Hand-over after the visit to a detector laboratory.

They bias detectors inside ultra-high-vacuum chambers over one shielded high-voltage line. They want a coaxial feedthrough: SHV jack outside, bare pin inside, on a CF63 flange. The shield must be insulated from the flange, because earthing it at the chamber gives them hum.

- **Business:** 200 a year. Unit cost under €250, dedicated tooling under €4,000.
- **Flange, ISO 3669:** 114 mm across, 17.5 thick; eight 8.4 holes on 92.2; knife edge on 77.2; copper gasket 82.35 x 63.7 x 2. The gasket must be testable with helium from outside.
- **Jack, IEC 60498:** shell 9.65 outside, 8.1 bore. Insulator 6.6 outside, 4.9 inside, 16 deep, starting 1.75 inside the mouth. Contact 1.35, tip 6.8 inside the mouth. Studs 2 across, 11 over their tips, 4.25 from the mouth. The plug's nut is up to 15 across, reaches 10 past the mouth and is at shield potential.
- **Vacuum side:** a push-on contact, 9 mm deep, fits a 1.65 pin. A 5 mm wide clip goes round the shield, beyond the flange face.
- **Room:** a guard plate slides past, so the unplugged jack may stand at most 8 mm behind the flange. At most 25 mm into the chamber.
- **Electrical:** 5 kV DC from pin to shield, as the plug is rated; 2.5 A; shield up to 800 V from the flange. Pulses up to 80 MHz arrive on 50-ohm cable, so stay near 50 ohms as far as the insulation allows.
- **Loads:** somebody will pull the cable: 400 N. The plug's socket pushes on the contact with up to 15 N.
- **Vacuum:** 1e-9 mbar. Baked to 400 °C without the plug, 100 times in its life. Leakage under 2e-10 Pa·m³/s.

# The design

Depths "from the mouth" run from the jack's open end toward the vacuum. Sizes are in mm.

**1. Two voltages, one wall, no polymer**

The line needs two insulating barriers, one inside the other: 5 kV between pin and shield, 800 V between shield and flange. Both must also hold vacuum. A 400 °C bake rules out rubber and plastic seals, so I use alumina brazed to metal. Air pressure over the 17.5 seat pushes inward with only 0.1 MPa x 241 mm² = 24 N. The 400 N cable pull and the bake set the structure. The program sets stricter ratings than the brief: 450 N, 20 N, 3 A, 1000 V from shield to flange, 450 °C and 1e-10 mbar. The sums here use the brief's figures.

**2. Sink the jack into the flange**

A jack standing wholly behind a flat flange needs more than 10 mm for the plug's nut, and the guard plate allows 8. I therefore sink it into a rear counterbore, 24 across and 13 deep. The mouth stands 6.7 behind the flange and the pin ends 21.3 beyond its front face. A 15 mm nut has 4.5 mm of air around it, which also insulates the shield.

That air protects the flange, not a hand: the nut is bare metal at up to 800 V. Before release it needs an insulating cover that stands the pin's 5 + 0.8 = 5.8 kV to the flange, and an interlock that switches off and discharges pin and shield before the cover opens. This need is missed. The cover has to suit the laboratory's plug and cable, whose sizes behind the mouth I don't have. Still to be worked out are its length, cable outlet, fixing, wall and surface path, and the switch with its discharge circuit.

**3. A separate terminal, welded in**

Brazing the outer ceramic straight into the steel flange saves a piece. But from 780 °C down, the steel shrinks about 15.4 x 760 x 10.5e-6 = 0.12 more than the alumina, and a cracked ceramic scraps a flange. I braze a complete terminal first, test it, then weld it in through a metal sleeve.

The terminal's metal is Kovar, which grows much as alumina does. A stainless shell would shrink about 0.08 away from its ceramic on cooling; Kovar shrinks about 0.02.

**4. A skirt between weld and braze**

At 400 °C the flange's seat outgrows the sleeve by about 17.5 x 380 x 12.8e-6 = 0.085. The sleeve's rim, 17.45 across and 1 high, sits on a ledge. Below it the wall is a skirt 0.4 thick. Carrying the rim's 0.975 wall on down would make it (0.975/0.4)³, or 14 times, stiffer in bending and pass the movement to the ceramic.

The rim itself may stretch by up to 0.085/17.5 = 0.5% a bake, which is past yield. That is the price of a steel flange, and cycling must prove it. The 0.2 gap behind the skirt opens to air, so the weld traps no gas in the vacuum.

**5. A web that locates the outer ceramic**

A plain sleeve would leave 2.9 of vacuum round the shell but give the ceramic no stop. A web 0.5 thick locates it, stiffens the sleeve beside the braze and hides most of the ceramic from metal vapour. Its 10.8 hole leaves 0.575 round the shell, or about 0.45 with both ceramic joints pushed to one side. At 800 V that is 1.8 kV/mm, well under the 10 or so at which small vacuum gaps start to break down; 5 kV would reach it. The ceramic's end is dished, giving 2.3 of surface path and a brazed land about 0.5 wide.

**6. A long inner ceramic for 5 kV**

The jack standard fixes its air end. Beyond its well, the alumina in the shell's land is (6.6 - 2.2)/2 = 2.2 thick, so it sees about 2.3 kV/mm on average. On the vacuum side it narrows to a nose of 5, which runs 4 beyond the shell. The surface path from washer to shell is about 12 there. On the air side, down the well and back along the outside, it is over 30.

**7. A pin with a neck**

One Kovar pin, 38.7 long, runs from contact to contact. Where alumina fills the gap to the shell, a full 2.1 stem gives about 26 ohms. Necked to 1.35 it gives 60 x √(ln(6.6/1.35) x (ln(2.2/1.35) + ln(6.6/2.2)/9.5)) = 59 ohms.

The neck's room holds air, which takes about four fifths of a fast voltage step. I expect partial discharge from about 2 kV on a fast ramp, first in the 0.05 gap round the full stem. The 5 kV is a DC withstand, so the supply should ramp slowly.

**8. A thin washer closes the nose**

A 0.4 disc brazed on the nose's end yields before the ceramic does. Its hub reaches 2 into the nose and gives the pin 2.4 of brazed length. The pin's shoulder meets the hub and sets the contact's depth. The 15 N push puts 15/9.9 = 1.5 MPa on the washer's braze.

**9. Studs that take the cable pull**

Each stud takes 200 N. Its 1.15 shank alone would see 200 x 0.4/0.149 = 537 MPa in bending, past the yield of annealed Kovar. So its shoulder is brazed on a flat, and the full 2 mm circle shares the load: 64 MPa in shear, and about 200 x 0.4/0.785 = 102 MPa in bending. This relies on filler reaching the whole shoulder.

The pull then runs through shell, outer ceramic and sleeve. The ceramic's two brazed cylinders see under 4 MPa and the skirt 400/20 = 20 MPa. It presses the rim on to its ledge, so the weld is not pulled open.

**10. Making 200 a year**

The tooling limit rules out a drawn sleeve and moulded metal pieces.

- **Flange:** stainless 304, turned, drilled and milled. Knife edge, recess and weld seat share one chucking. Two grooves between bolt holes let helium reach the gasket.
- **Sleeve, shell, studs, pin, washer:** turned from Kovar bar; the shell is also milled and drilled. All are nickel plated so that the filler wets them.
- **Inner ceramic:** pressed isostatically, machined green, fired, then ground and diamond-drilled, because firing shrinkage strays too far for the jack's fits.
- **Outer ceramic:** a plain ring without undercuts, pressed, fired and ground.
- **Bought:** bar and silver-copper filler. Gasket, bolts and plug belong to the installation.

**11. Order of assembly**

1. Put the outer ceramic into the sleeve from the air side.
2. Stand the washer in a graphite nest, then add the inner ceramic and the pin.
3. Lower the shell over them, mouth up, then the sleeve with its ceramic.
4. Fit the studs last: the ceramic's 9.77 bore cannot pass over 11.
5. Cap the mouth with a plug-shaped graphite tool that centres the contact. Braze everything in one vacuum run and leak-test.
6. Insert the terminal from the vacuum side and laser-weld the rim all round.
7. Test with helium and high voltage, and gauge the jack.

**12. Check against the brief**

| Target | Verdict |
| --- | --- |
| CF63 and SHV interfaces | met; contact depth held within 0.17 |
| Helium test of the gasket | met, two grooves |
| Nut 15 across, reaching 10 | met: 4.5 clear at the side, 1 at the end |
| At most 8 behind, 25 inside | met: 6.7 and 21.3 |
| 9 mm contact, 5 mm clip | met: 9.8 of straight pin, 6.2 of shell beyond the face |
| 2.5 A | met: 2.5² x 0.013 ohm = 0.08 W in the Kovar pin, taken as 1.35 throughout; even leaving by one end only, it warms the pin about 70 K, and the pin is baked at 400 °C |
| Near 50 ohms, 80 MHz | to be tested; 59 in the neck, but 26 over a 0.75 guide beside it |
| 5 kV and 800 V | to be tested |
| 400 N pull | to be tested; the stud's braze is the critical place |
| 15 N push | met: 1.5 MPa on the washer's braze, or 18 if its inner 0.1 carries all; metallised alumina bears about 70 |
| 100 bakes, leakage, 1e-9 mbar | to be tested on cycled samples |
| €250, tooling €4,000 | not costed; bar turning, one furnace run and testing before welding serve it |

Weak spots, of which I accept all but the first:

- The shell's full wall shrinks inside the outer ceramic. I estimate 50 MPa of mean radial tension there and about 200 at the air-side edge, still to be tested. Alumina itself bears only about that much, so this stays open: before release the shell needs a thinner wall under that edge, clear of the plug's fingers, and the stress must be worked out again. Every terminal is therefore leak-tested before welding.
- A terminal that cracks in service is replaced with its flange.
- Thin air breaks down at a few hundred volts, so the instructions require a pressure interlock: a contact on the chamber's gauge releases the supply only below 1e-4 mbar. There a molecule flies over 0.5 m between collisions, far more than any gap here.

One need is missed and not accepted: the model doesn't yet have the nut's insulating cover and its interlock.

design.py (build123d, millimetres) builds the pieces and their assembly, and ends with product, the parts list, where each made piece names the folder of its shop programs. Its other words: joins: how the copies of a body hold; order: each copy with the way it comes from, and how far; stands: false if it is held, hung or bolted down; mounted: what a wall, door or bench holds; part_of: the larger machine; yearly: how many are made in a year; spec: the ratings, loads, sizes and flows of such a product; tolerances: datums, sizes and fits that matter, by piece.

FILE: design.py
"""SHV coaxial feedthrough with a floating shield, on a CF63 flange."""
from math import radians, tan

from build123d import *

# Every piece on the product's axis has its +z toward the vacuum.
PLAY = 0.05  # on the diameter, where metal is brazed or welded to metal
CERAMIC_PLAY = 0.12  # at the outer insulator, where metallising and nickel take 0.05 of it
BREAK = 0.1  # broken edges
CORNER_R = 0.3  # inside corners of bored metal
SEAT_R = 0.1  # inside corners of the seats for gasket and sleeve

# Flange: CF63 to ISO 3669
FLANGE_D, FLANGE_T, FLANGE_EDGE = 114, 17.5, 0.3
BOLTS, BOLT_CIRCLE, BOLT_HOLE = 8, 92.2, 8.4
RECESS_D, FLOOR_DEPTH = 82.5, 1.2
KNIFE_D, KNIFE_DEPTH = 77.2, 0.65
KNIFE_OUT, KNIFE_IN = 20, 60  # flanks, in degrees to the face
WALL_DEPTH = 1.35  # the outer flank ends in a flat foot, clear of the gasket
FOOT_D = KNIFE_D + 2 * (WALL_DEPTH - KNIFE_DEPTH) / tan(radians(KNIFE_OUT))
FLOOR_D = KNIFE_D - 2 * (FLOOR_DEPTH - KNIFE_DEPTH) / tan(radians(KNIFE_IN))
LEAK_W, LEAK_DEPTH, LEAK_ANGLE = 1, 0.5, 180 / BOLTS
RIM_GROOVE_W, RIM_GROOVE_DEPTH = 1, 0.5
LEDGE_D = 16.7  # the sleeve's rim sits on this ledge, far from the braze
PLUG_ROOM_D, PLUG_ROOM_DEPTH = 24, 13  # keeps the plug's nut and the sleeve's brazed end off the flange

# Shell: SHV jack to IEC 60498. Places named _AT, _FROM and _TO count from its mouth.
SHELL_D, SHELL_BORE = 9.65, 8.1
SHELL_L = 30.5
LEAD_IN = 0.3  # for the plug's spring fingers
LAND_D, LAND_FROM, LAND_TO = 6.7, 16, 23.5  # carries the inner insulator
FLATS, FLAT_L = 9.4, 5  # seats of the studs

# Bayonet studs: SHV jack to IEC 60498
STUD_D, STUD_SPAN, STUD_AT = 2, 11, 4.25
STUD_HOLE = 1.2
SET_BACK = 0.1  # keeps the shank and its filler out of the bore, where the plug's fingers slide
STUD_H, SHANK_D, SHANK_L = (STUD_SPAN - FLATS) / 2, STUD_HOLE - PLAY, (FLATS - SHELL_BORE) / 2 - SET_BACK

# Weld sleeve
SEAT_D, SLEEVE_BORE = 17.5, 15.5
SLEEVE_D = SEAT_D - PLAY
CUP_DEPTH, WEB_HOLE = 4.8, 10.8  # the web stands clear of the shell, which floats
SLEEVE_L, SLEEVE_AT, WEB_T = 8, 15, 0.5
RIM_T = 1  # the weld fuses its whole height
SKIRT_T, SKIRT_R = 0.4, 0.2  # the wall under the rim flexes as the flange outgrows it in a bake
FILLER_SEAT = 0.2  # holds a ring of 0.4 filler wire against the ceramic
SKIRT_D, SOCKET_DEPTH = SLEEVE_BORE + 2 * SKIRT_T, SLEEVE_L - CUP_DEPTH - WEB_T

# Outer insulator
RING_AT, RING_EDGE = 11, 0.3
RING_D, RING_BORE = SLEEVE_BORE - CERAMIC_PLAY, SHELL_D + CERAMIC_PLAY
RING_L = SLEEVE_AT + SOCKET_DEPTH - RING_AT
RELIEF_D, RELIEF_DEPTH = 11.7, 1  # takes the filler ring and lengthens the surface path
DISH_D, DISH_ANGLE = 13.8, 120  # the vacuum end meets the web on a narrow brazed land only, and traps no gas

# Inner insulator: its air end is that of the SHV jack to IEC 60498
NOSE_D, NOSE_TO = 5, 34.5
TUBE_D, TUBE_AT, TUBE_BORE = 6.6, 1.75, 2.2
WELL_D, WELL_DEPTH, WELL_R = 4.9, 16, 0.5  # takes the plug's insulator
SHOULDER_R = 0.6
TUBE_L, BODY_L = NOSE_TO - TUBE_AT, LAND_TO - TUBE_AT

# Centre pin: its air end is the SHV contact to IEC 60498
PIN_D, PIN_TO = 1.65, 45.5
CONTACT_D, CONTACT_AT, CONTACT_L = 1.35, 6.8, 5.4
POINT_D, POINT_L = 0.4, 1.5
STEM_D, STEM_TO = 2.1, 32.5
NECK_D, NECK_L = 1.35, 5  # restores the impedance inside the land
PIN_L, STEM_END, NECK_END = PIN_TO - CONTACT_AT, STEM_TO - CONTACT_AT, LAND_TO - CONTACT_AT

# Seal washer
WASHER_D, WASHER_T, WASHER_HOLE = 4.4, 0.4, PIN_D + PLAY
HUB_D, HUB_L = 2.4, NOSE_TO - STEM_TO  # the pin's brazed socket, against its shoulder
HUB_ROOM_D, HUB_ROOM_DEPTH = 2.6, HUB_L + 0.6  # in the ceramic's nose

MOUTH_Y = FLOOR_DEPTH + SLEEVE_L + SLEEVE_AT  # the sleeve's rim is flush with the floor
UP = (Align.CENTER, Align.CENTER, Align.MIN)
DOWN = (Align.CENTER, Align.CENTER, Align.MAX)


def rims(builder, *places):
    """The circular edges at the given (diameter, z)."""
    circles = builder.edges().filter_by(GeomType.CIRCLE)
    return [e for e in circles for d, z in places if abs(2 * e.radius - d) + abs(e.arc_center.Z - z) < 0.001]


def make_flange():
    """z = 0 is the front face."""
    ledge, room = -FLOOR_DEPTH - RIM_T, PLUG_ROOM_DEPTH - FLANGE_T
    with BuildPart() as flange:
        Cylinder(FLANGE_D / 2, FLANGE_T, align=DOWN)
        with BuildSketch(Plane.XZ):  # gasket recess and knife edge
            Polygon((0, 0), (0, -FLOOR_DEPTH), (FLOOR_D / 2, -FLOOR_DEPTH), (KNIFE_D / 2, -KNIFE_DEPTH),
                    (FOOT_D / 2, -WALL_DEPTH), (RECESS_D / 2, -WALL_DEPTH), (RECESS_D / 2, 0), align=None)
        revolve(axis=Axis.Z, mode=Mode.SUBTRACT)
        with BuildSketch(Plane.XZ):  # groove round the rim
            with Locations((FLANGE_D / 2, -FLANGE_T / 2)):
                Rectangle(2 * RIM_GROOVE_DEPTH, RIM_GROOVE_W)
        revolve(axis=Axis.Z, mode=Mode.SUBTRACT)
        CounterBoreHole(LEDGE_D / 2, SEAT_D / 2, -ledge)
        with Locations((0, 0, room)):
            Cylinder(PLUG_ROOM_D / 2, PLUG_ROOM_DEPTH, align=DOWN, mode=Mode.SUBTRACT)
        with PolarLocations(BOLT_CIRCLE / 2, BOLTS):
            Hole(BOLT_HOLE / 2)
        fillet(rims(flange, (RECESS_D, -WALL_DEPTH), (SEAT_D, ledge)), SEAT_R)
        fillet(rims(flange, (FLOOR_D, -FLOOR_DEPTH), (PLUG_ROOM_D, room)), CORNER_R)
        chamfer(rims(flange, (FLANGE_D, 0), (FLANGE_D, -FLANGE_T), (PLUG_ROOM_D, -FLANGE_T), (LEDGE_D, room)), FLANGE_EDGE)
        chamfer(rims(flange, (RECESS_D, 0), (BOLT_HOLE, 0), (BOLT_HOLE, -FLANGE_T)), BREAK)
        with BuildSketch():  # two leak-test grooves
            Rectangle(FLANGE_D, LEAK_W, rotation=LEAK_ANGLE)
        extrude(amount=-LEAK_DEPTH, mode=Mode.SUBTRACT)
    return flange.part


def make_weld_sleeve():
    """z = 0 is the air end."""
    floor, shoulder = SLEEVE_L - CUP_DEPTH, SLEEVE_L - RIM_T
    with BuildPart() as sleeve:
        Cylinder(SKIRT_D / 2, shoulder, align=UP)
        Cylinder(SLEEVE_BORE / 2, SOCKET_DEPTH, align=UP, mode=Mode.SUBTRACT)
        with Locations((0, 0, SLEEVE_L)):
            Cylinder(SLEEVE_D / 2, RIM_T, align=DOWN)
            CounterBoreHole(WEB_HOLE / 2, SLEEVE_BORE / 2, CUP_DEPTH)
        fillet(rims(sleeve, (SLEEVE_BORE, SOCKET_DEPTH), (SLEEVE_BORE, floor)), CORNER_R)
        fillet(rims(sleeve, (SKIRT_D, shoulder)), SKIRT_R)
        chamfer(rims(sleeve, (SLEEVE_BORE, 0)), FILLER_SEAT)
        chamfer(rims(sleeve, (SLEEVE_D, SLEEVE_L), (SLEEVE_D, shoulder), (SLEEVE_BORE, SLEEVE_L),
                     (WEB_HOLE, floor), (WEB_HOLE, SOCKET_DEPTH)), BREAK)
    return sleeve.part


def make_outer_insulator(stock=0):
    """z = 0 is the air end. stock: left on the faces that are ground."""
    outside, bore, length = RING_D + 2 * stock, RING_BORE - 2 * stock, RING_L + stock
    cone = (RELIEF_D - bore) / 2
    with BuildPart() as ring:
        Cylinder(outside / 2, length, align=UP)
        with Locations((0, 0, length)):
            CounterSinkHole(bore / 2, DISH_D / 2 + stock * tan(radians(DISH_ANGLE / 2)), counter_sink_angle=DISH_ANGLE)
        Cylinder(RELIEF_D / 2, RELIEF_DEPTH, align=UP, mode=Mode.SUBTRACT)
        with Locations((0, 0, RELIEF_DEPTH)):
            Cone(RELIEF_D / 2, bore / 2, cone, align=UP, mode=Mode.SUBTRACT)
        chamfer(rims(ring, (outside, 0)), RING_EDGE + stock)
        chamfer(rims(ring, (outside, length)), RING_EDGE + 2 * stock)
    return ring.part


def make_shell():
    """z = 0 is the mouth; the studs stand along y."""
    slope = (SHELL_BORE - LAND_D) / 2
    with BuildPart() as shell:
        Cylinder(SHELL_D / 2, SHELL_L, align=UP)
        Hole(SHELL_BORE / 2)
        with BuildSketch(Plane.XZ):  # land; the filler ring lies on its air-side slope
            Polygon((SHELL_BORE / 2, LAND_FROM), (SHELL_BORE / 2, LAND_TO),
                    (LAND_D / 2, LAND_TO - slope), (LAND_D / 2, LAND_FROM + slope), align=None)
        revolve(axis=Axis.Z)
        chamfer(rims(shell, (SHELL_BORE, 0)), LEAD_IN)
        chamfer(rims(shell, (SHELL_D, 0), (SHELL_D, SHELL_L), (SHELL_BORE, SHELL_L)), BREAK)
        with Locations((0, FLATS / 2, STUD_AT), (0, -SHELL_D / 2, STUD_AT)):
            Box(SHELL_D, (SHELL_D - FLATS) / 2, FLAT_L, align=(Align.CENTER, Align.MIN, Align.CENTER), mode=Mode.SUBTRACT)
        with Locations(Location((0, 0, STUD_AT), (90, 0, 0))):
            Hole(STUD_HOLE / 2)
    return shell.part


def make_bayonet_stud():
    """z = 0 is the shoulder, the head stands above it."""
    with BuildPart() as stud:
        Cylinder(STUD_D / 2, STUD_H, align=UP)
        Cylinder(SHANK_D / 2, SHANK_L, align=DOWN)
        chamfer(rims(stud, (STUD_D, STUD_H), (SHANK_D, -SHANK_L)), BREAK)
    return stud.part


def make_inner_insulator(stock=0, end_stock=0):
    """z = 0 is the air end. stock: left on body, air end and all bores, end_stock on the nose's end; these are ground."""
    body, well, bore = TUBE_D + 2 * stock, WELL_D - 2 * stock, TUBE_BORE - 2 * stock
    end = TUBE_L + end_stock
    with BuildPart() as tube:
        Cylinder(NOSE_D / 2, end, align=UP)
        with Locations((0, 0, -stock)):
            Cylinder(body / 2, BODY_L + stock, align=UP)
            Cylinder(well / 2, WELL_DEPTH, align=UP, mode=Mode.SUBTRACT)
        with Locations((0, 0, end)):
            CounterBoreHole(bore / 2, HUB_ROOM_D / 2 - stock, HUB_ROOM_DEPTH + end_stock)
        fillet(rims(tube, (NOSE_D, BODY_L)), SHOULDER_R)
        fillet(rims(tube, (well, WELL_DEPTH - stock)), WELL_R)
        chamfer(rims(tube, (body, -stock), (well, -stock)), BREAK + 2 * stock)
        chamfer(rims(tube, (body, BODY_L)), BREAK + stock)
        chamfer(rims(tube, (NOSE_D, end)), BREAK + end_stock)
    return tube.part


def make_centre_pin():
    """z = 0 is the contact's point."""
    with BuildPart() as pin:
        Cylinder(CONTACT_D / 2, CONTACT_L, align=UP)
        with Locations((0, 0, CONTACT_L)):
            Cylinder(STEM_D / 2, STEM_END - CONTACT_L, align=UP)
        with Locations((0, 0, PIN_L - PIN_D / 2)):
            Cylinder(PIN_D / 2, PIN_L - PIN_D / 2 - STEM_END, align=DOWN)
            Sphere(PIN_D / 2)
        with BuildSketch(Plane.XZ):  # point and neck
            Polygon((POINT_D / 2, 0), (CONTACT_D / 2, 0), (CONTACT_D / 2, POINT_L), align=None)
            with Locations((NECK_D / 2, NECK_END)):
                Rectangle(STEM_D, NECK_L, align=(Align.MIN, Align.MAX))
        revolve(axis=Axis.Z, mode=Mode.SUBTRACT)
    return pin.part


def make_seal_washer():
    """z = 0 lies on the ceramic."""
    with BuildPart() as washer:
        Cylinder(WASHER_D / 2, WASHER_T, align=UP)
        Cylinder(HUB_D / 2, HUB_L, align=DOWN)
        Hole(WASHER_HOLE / 2)
        chamfer(rims(washer, (WASHER_D, WASHER_T)), BREAK)
    return washer.part


def on_axis(from_mouth):
    """A place on the product's axis, with +z toward the vacuum."""
    return Location((0, MOUTH_Y - from_mouth, FLANGE_D / 2), (90, 0, 0))


if __name__ == "__main__":
    stud = make_bayonet_stud()
    assembly = Compound(children=[
        on_axis(MOUTH_Y) * make_flange(),  # Flange-1
        on_axis(SLEEVE_AT) * make_weld_sleeve(),  # Weld sleeve-1
        on_axis(RING_AT) * make_outer_insulator(),  # Outer insulator-1
        on_axis(0) * make_shell(),  # Shell-1
        *[on_axis(STUD_AT) * Rot(side, 0, 0) * Pos(0, 0, FLATS / 2) * stud for side in (-90, 90)],  # Bayonet stud
        on_axis(TUBE_AT) * make_inner_insulator(),  # Inner insulator-1
        on_axis(CONTACT_AT) * make_centre_pin(),  # Centre pin-1
        on_axis(NOSE_TO) * make_seal_washer(),  # Seal washer-1
    ])

KOVAR = {"material": "nickel alloy Kovar", "finish": "nickel"}
ALUMINA = {"material": "ceramic Al2O3", "finish": "white ceramic"}
VACUUM, AIR = [0, -1, 0], [0, 1, 0]
RETENTION = 450  # newtons of pull that the bayonet coupling bears
FINE, COAXIAL = "ISO 2768-fH", 0.03

product = {
    "name": "SHV coaxial vacuum feedthrough, floating shield, on a CF63 flange",
    "yearly": 200,
    "pieces": {
        "Flange": {"folder": "flange", "material": "stainless steel 304", "finish": "stainless steel"},
        "Weld sleeve": {"folder": "weld_sleeve", **KOVAR},
        "Outer insulator": {"folder": "outer_insulator", **ALUMINA},
        "Shell": {"folder": "shell", **KOVAR},
        "Bayonet stud": {"folder": "bayonet_stud", **KOVAR},
        "Inner insulator": {"folder": "inner_insulator", **ALUMINA},
        "Centre pin": {"folder": "centre_pin", **KOVAR},
        "Seal washer": {"folder": "seal_washer", **KOVAR},
    },
    "joins": [
        # Silver-copper eutectic, all in one run of the vacuum furnace; the seven fillers are not drawn
        ["Bayonet stud-1", "Shell-1", "braze"],
        ["Bayonet stud-2", "Shell-1", "braze"],
        ["Outer insulator-1", "Weld sleeve-1", "braze"],
        ["Shell-1", "Outer insulator-1", "braze"],
        ["Inner insulator-1", "Shell-1", "braze"],
        ["Seal washer-1", "Inner insulator-1", "braze"],
        ["Centre pin-1", "Seal washer-1", "braze"],
        # Laser weld without filler, through the rim's height, all round on the vacuum side
        ["Weld sleeve-1", "Flange-1", "weld"],
    ],
    "order": [
        {"group": "collar", "steps": [
            {"put": ["Weld sleeve-1"]},
            {"put": ["Outer insulator-1"], "from": AIR, "travel": 10},
        ]},
        # Brazed mouth up in a graphite nest, whose steps (+-0.02) carry washer, shell and sleeve.
        # A cap shaped like the plug centres insulator and contact in the mouth within 0.03, and keeps the studs in.
        {"group": "terminal", "steps": [
            {"put": ["Seal washer-1"]},
            {"put": ["Inner insulator-1"], "from": AIR, "travel": 5},
            {"put": ["Centre pin-1"], "from": AIR, "travel": 50},
            {"put": ["Shell-1"], "from": AIR, "travel": 35},
            {"put": ["@collar"], "from": AIR, "travel": 25},
            {"put": ["Bayonet stud-1"], "from": [0, 0, 1], "travel": 5},
            {"put": ["Bayonet stud-2"], "from": [0, 0, -1], "travel": 5},
        ]},
        {"put": ["Flange-1"]},
        {"put": ["@terminal"], "from": VACUUM, "travel": 30},
    ],
    "stands": False,
    "mounted": ["Flange-1"],
    "part_of": "vacuum chamber",
    "tolerances": {
        # The knife edge lies KNIFE_DEPTH +-0.05 under the front face; both flanks Ra 0.8, circular lay, no radial mark
        "Flange": {"general": FINE, "datums": [[0, FLANGE_D / 2 - 2, 0], [0, RECESS_D / 2, -KNIFE_DEPTH]], "features": [
            {"at": [0, RECESS_D / 2, -KNIFE_DEPTH], "size": "H9", "ra": 0.8},
            {"at": [0, SEAT_D / 2, -FLOOR_DEPTH - RIM_T / 2], "size": "H8"}]},
        "Weld sleeve": {"general": FINE, "features": [
            {"at": [SLEEVE_D / 2, 0, SLEEVE_L - RIM_T / 2], "size": "h8"},
            {"at": [SKIRT_D / 2, 0, SLEEVE_L / 2], "size": "js9"},
            {"at": [SLEEVE_BORE / 2, 0, SOCKET_DEPTH / 2], "size": "H8"}]},
        "Outer insulator": {"features": [
            {"at": [RING_D / 2, 0, RING_L / 2], "size": "h7"},
            {"at": [RING_BORE / 2, 0, RING_L / 2], "size": "H7"}]},
        # The lengths of the next four pieces hold the jack's insulator and contact within 0.17 of their depths
        "Shell": {"general": FINE, "datums": [[SHELL_D / 2 - LEAD_IN, 0, 0], [LAND_D / 2, 0, (LAND_FROM + LAND_TO) / 2]], "features": [
            {"at": [SHELL_D / 2, 0, SHELL_L / 2], "size": "h8"},
            {"at": [LAND_D / 2, 0, (LAND_FROM + LAND_TO) / 2], "size": "H7"},
            {"at": [SHELL_BORE / 2, 0, LAND_FROM / 2], "size": [0, 0.05], "position": COAXIAL},  # gauged after plating
            {"at": [(SHELL_D + SHELL_BORE) / 4, 0, SHELL_L], "place": 0.05},
            *[{"at": [STUD_HOLE / 2, side * (FLATS - SHANK_L) / 2, STUD_AT], "size": "H10"} for side in (1, -1)],
            *[{"at": [0, side * FLATS / 2, STUD_AT + STUD_D], "place": 0.02} for side in (1, -1)]]},
        "Inner insulator": {"datums": [[(TUBE_D + WELL_D) / 4, 0, 0], [TUBE_D / 2, 0, BODY_L / 2]], "features": [
            {"at": [TUBE_D / 2, 0, BODY_L / 2], "size": "h7"},
            {"at": [WELL_D / 2, 0, WELL_DEPTH / 2], "size": "H9", "position": COAXIAL},
            {"at": [TUBE_BORE / 2, 0, BODY_L], "size": "H9", "position": 0.05},
            {"at": [WELL_D / 2 - 2 * WELL_R, 0, WELL_DEPTH], "place": 0.05},
            {"at": [(NOSE_D + TUBE_BORE) / 4, 0, TUBE_L], "place": 0.05}]},
        "Centre pin": {"general": FINE, "datums": [[(STEM_D + PIN_D) / 4, 0, STEM_END], [STEM_D / 2, 0, STEM_END - 1]], "features": [
            {"at": [CONTACT_D / 2, 0, CONTACT_L / 2], "size": [-0.03, 0.01], "position": 0.05, "ra": 0.8},  # gauged after plating
            {"at": [STEM_D / 2, 0, STEM_END - 1], "size": "h8"},
            {"at": [PIN_D / 2, 0, STEM_END + HUB_L / 2], "size": "h9"},
            {"at": [(STEM_D + CONTACT_D) / 4, 0, CONTACT_L], "place": 0.05}]},  # the point likewise
        "Seal washer": {"general": FINE, "datums": [[(WASHER_D + HUB_D) / 4, 0, 0], [WASHER_HOLE / 2, 0, 0]], "features": [
            {"at": [WASHER_HOLE / 2, 0, 0], "size": "H9"},
            {"at": [HUB_D / 2, 0, -HUB_L / 2], "size": "h9"},
            {"at": [(WASHER_D + HUB_D) / 4, 0, WASHER_T], "place": 0.025},
            {"at": [(WASHER_HOLE + HUB_D) / 4, 0, -HUB_L], "place": 0.025}]},
        "Bayonet stud": {"features": [
            {"at": [SHANK_D / 2, 0, -SHANK_L / 2], "size": "h9"},
            {"at": [0, 0, -SHANK_L], "place": 0.03},
            {"at": [0, 0, STUD_H], "place": 0.02}]},
    },
    "spec": {
        "size": [FLANGE_D, PIN_TO, FLANGE_D],
        "grams": 1250,
        "mates": [["Flange-1", "CF63 flange", [0, 0, FLANGE_D / 2], VACUUM],
                  ["Shell-1", "SHV jack", [0, MOUTH_Y, FLANGE_D / 2], AIR]],
        "vacuum": ["Flange-1", "Weld sleeve-1", "Outer insulator-1", "Shell-1",
                   "Inner insulator-1", "Centre pin-1", "Seal washer-1"],
        "mbar": 1e-10, "bar": 1, "bake_c": 450, "range_c": [-196, 450], "celsius": [-196, 450],
        "volts": 5000, "amps": 3,  # DC withstand from pin to shell, not discharge-free; the shell floats to 1000 V
        "loads": [{"on": "Shell-1", "newtons": RETENTION, "way": AIR},
                  {"on": "Bayonet stud-1", "newtons": RETENTION / 2, "way": AIR},
                  {"on": "Centre pin-1", "newtons": 20, "way": VACUUM}],  # the plug's socket going on
    },
}
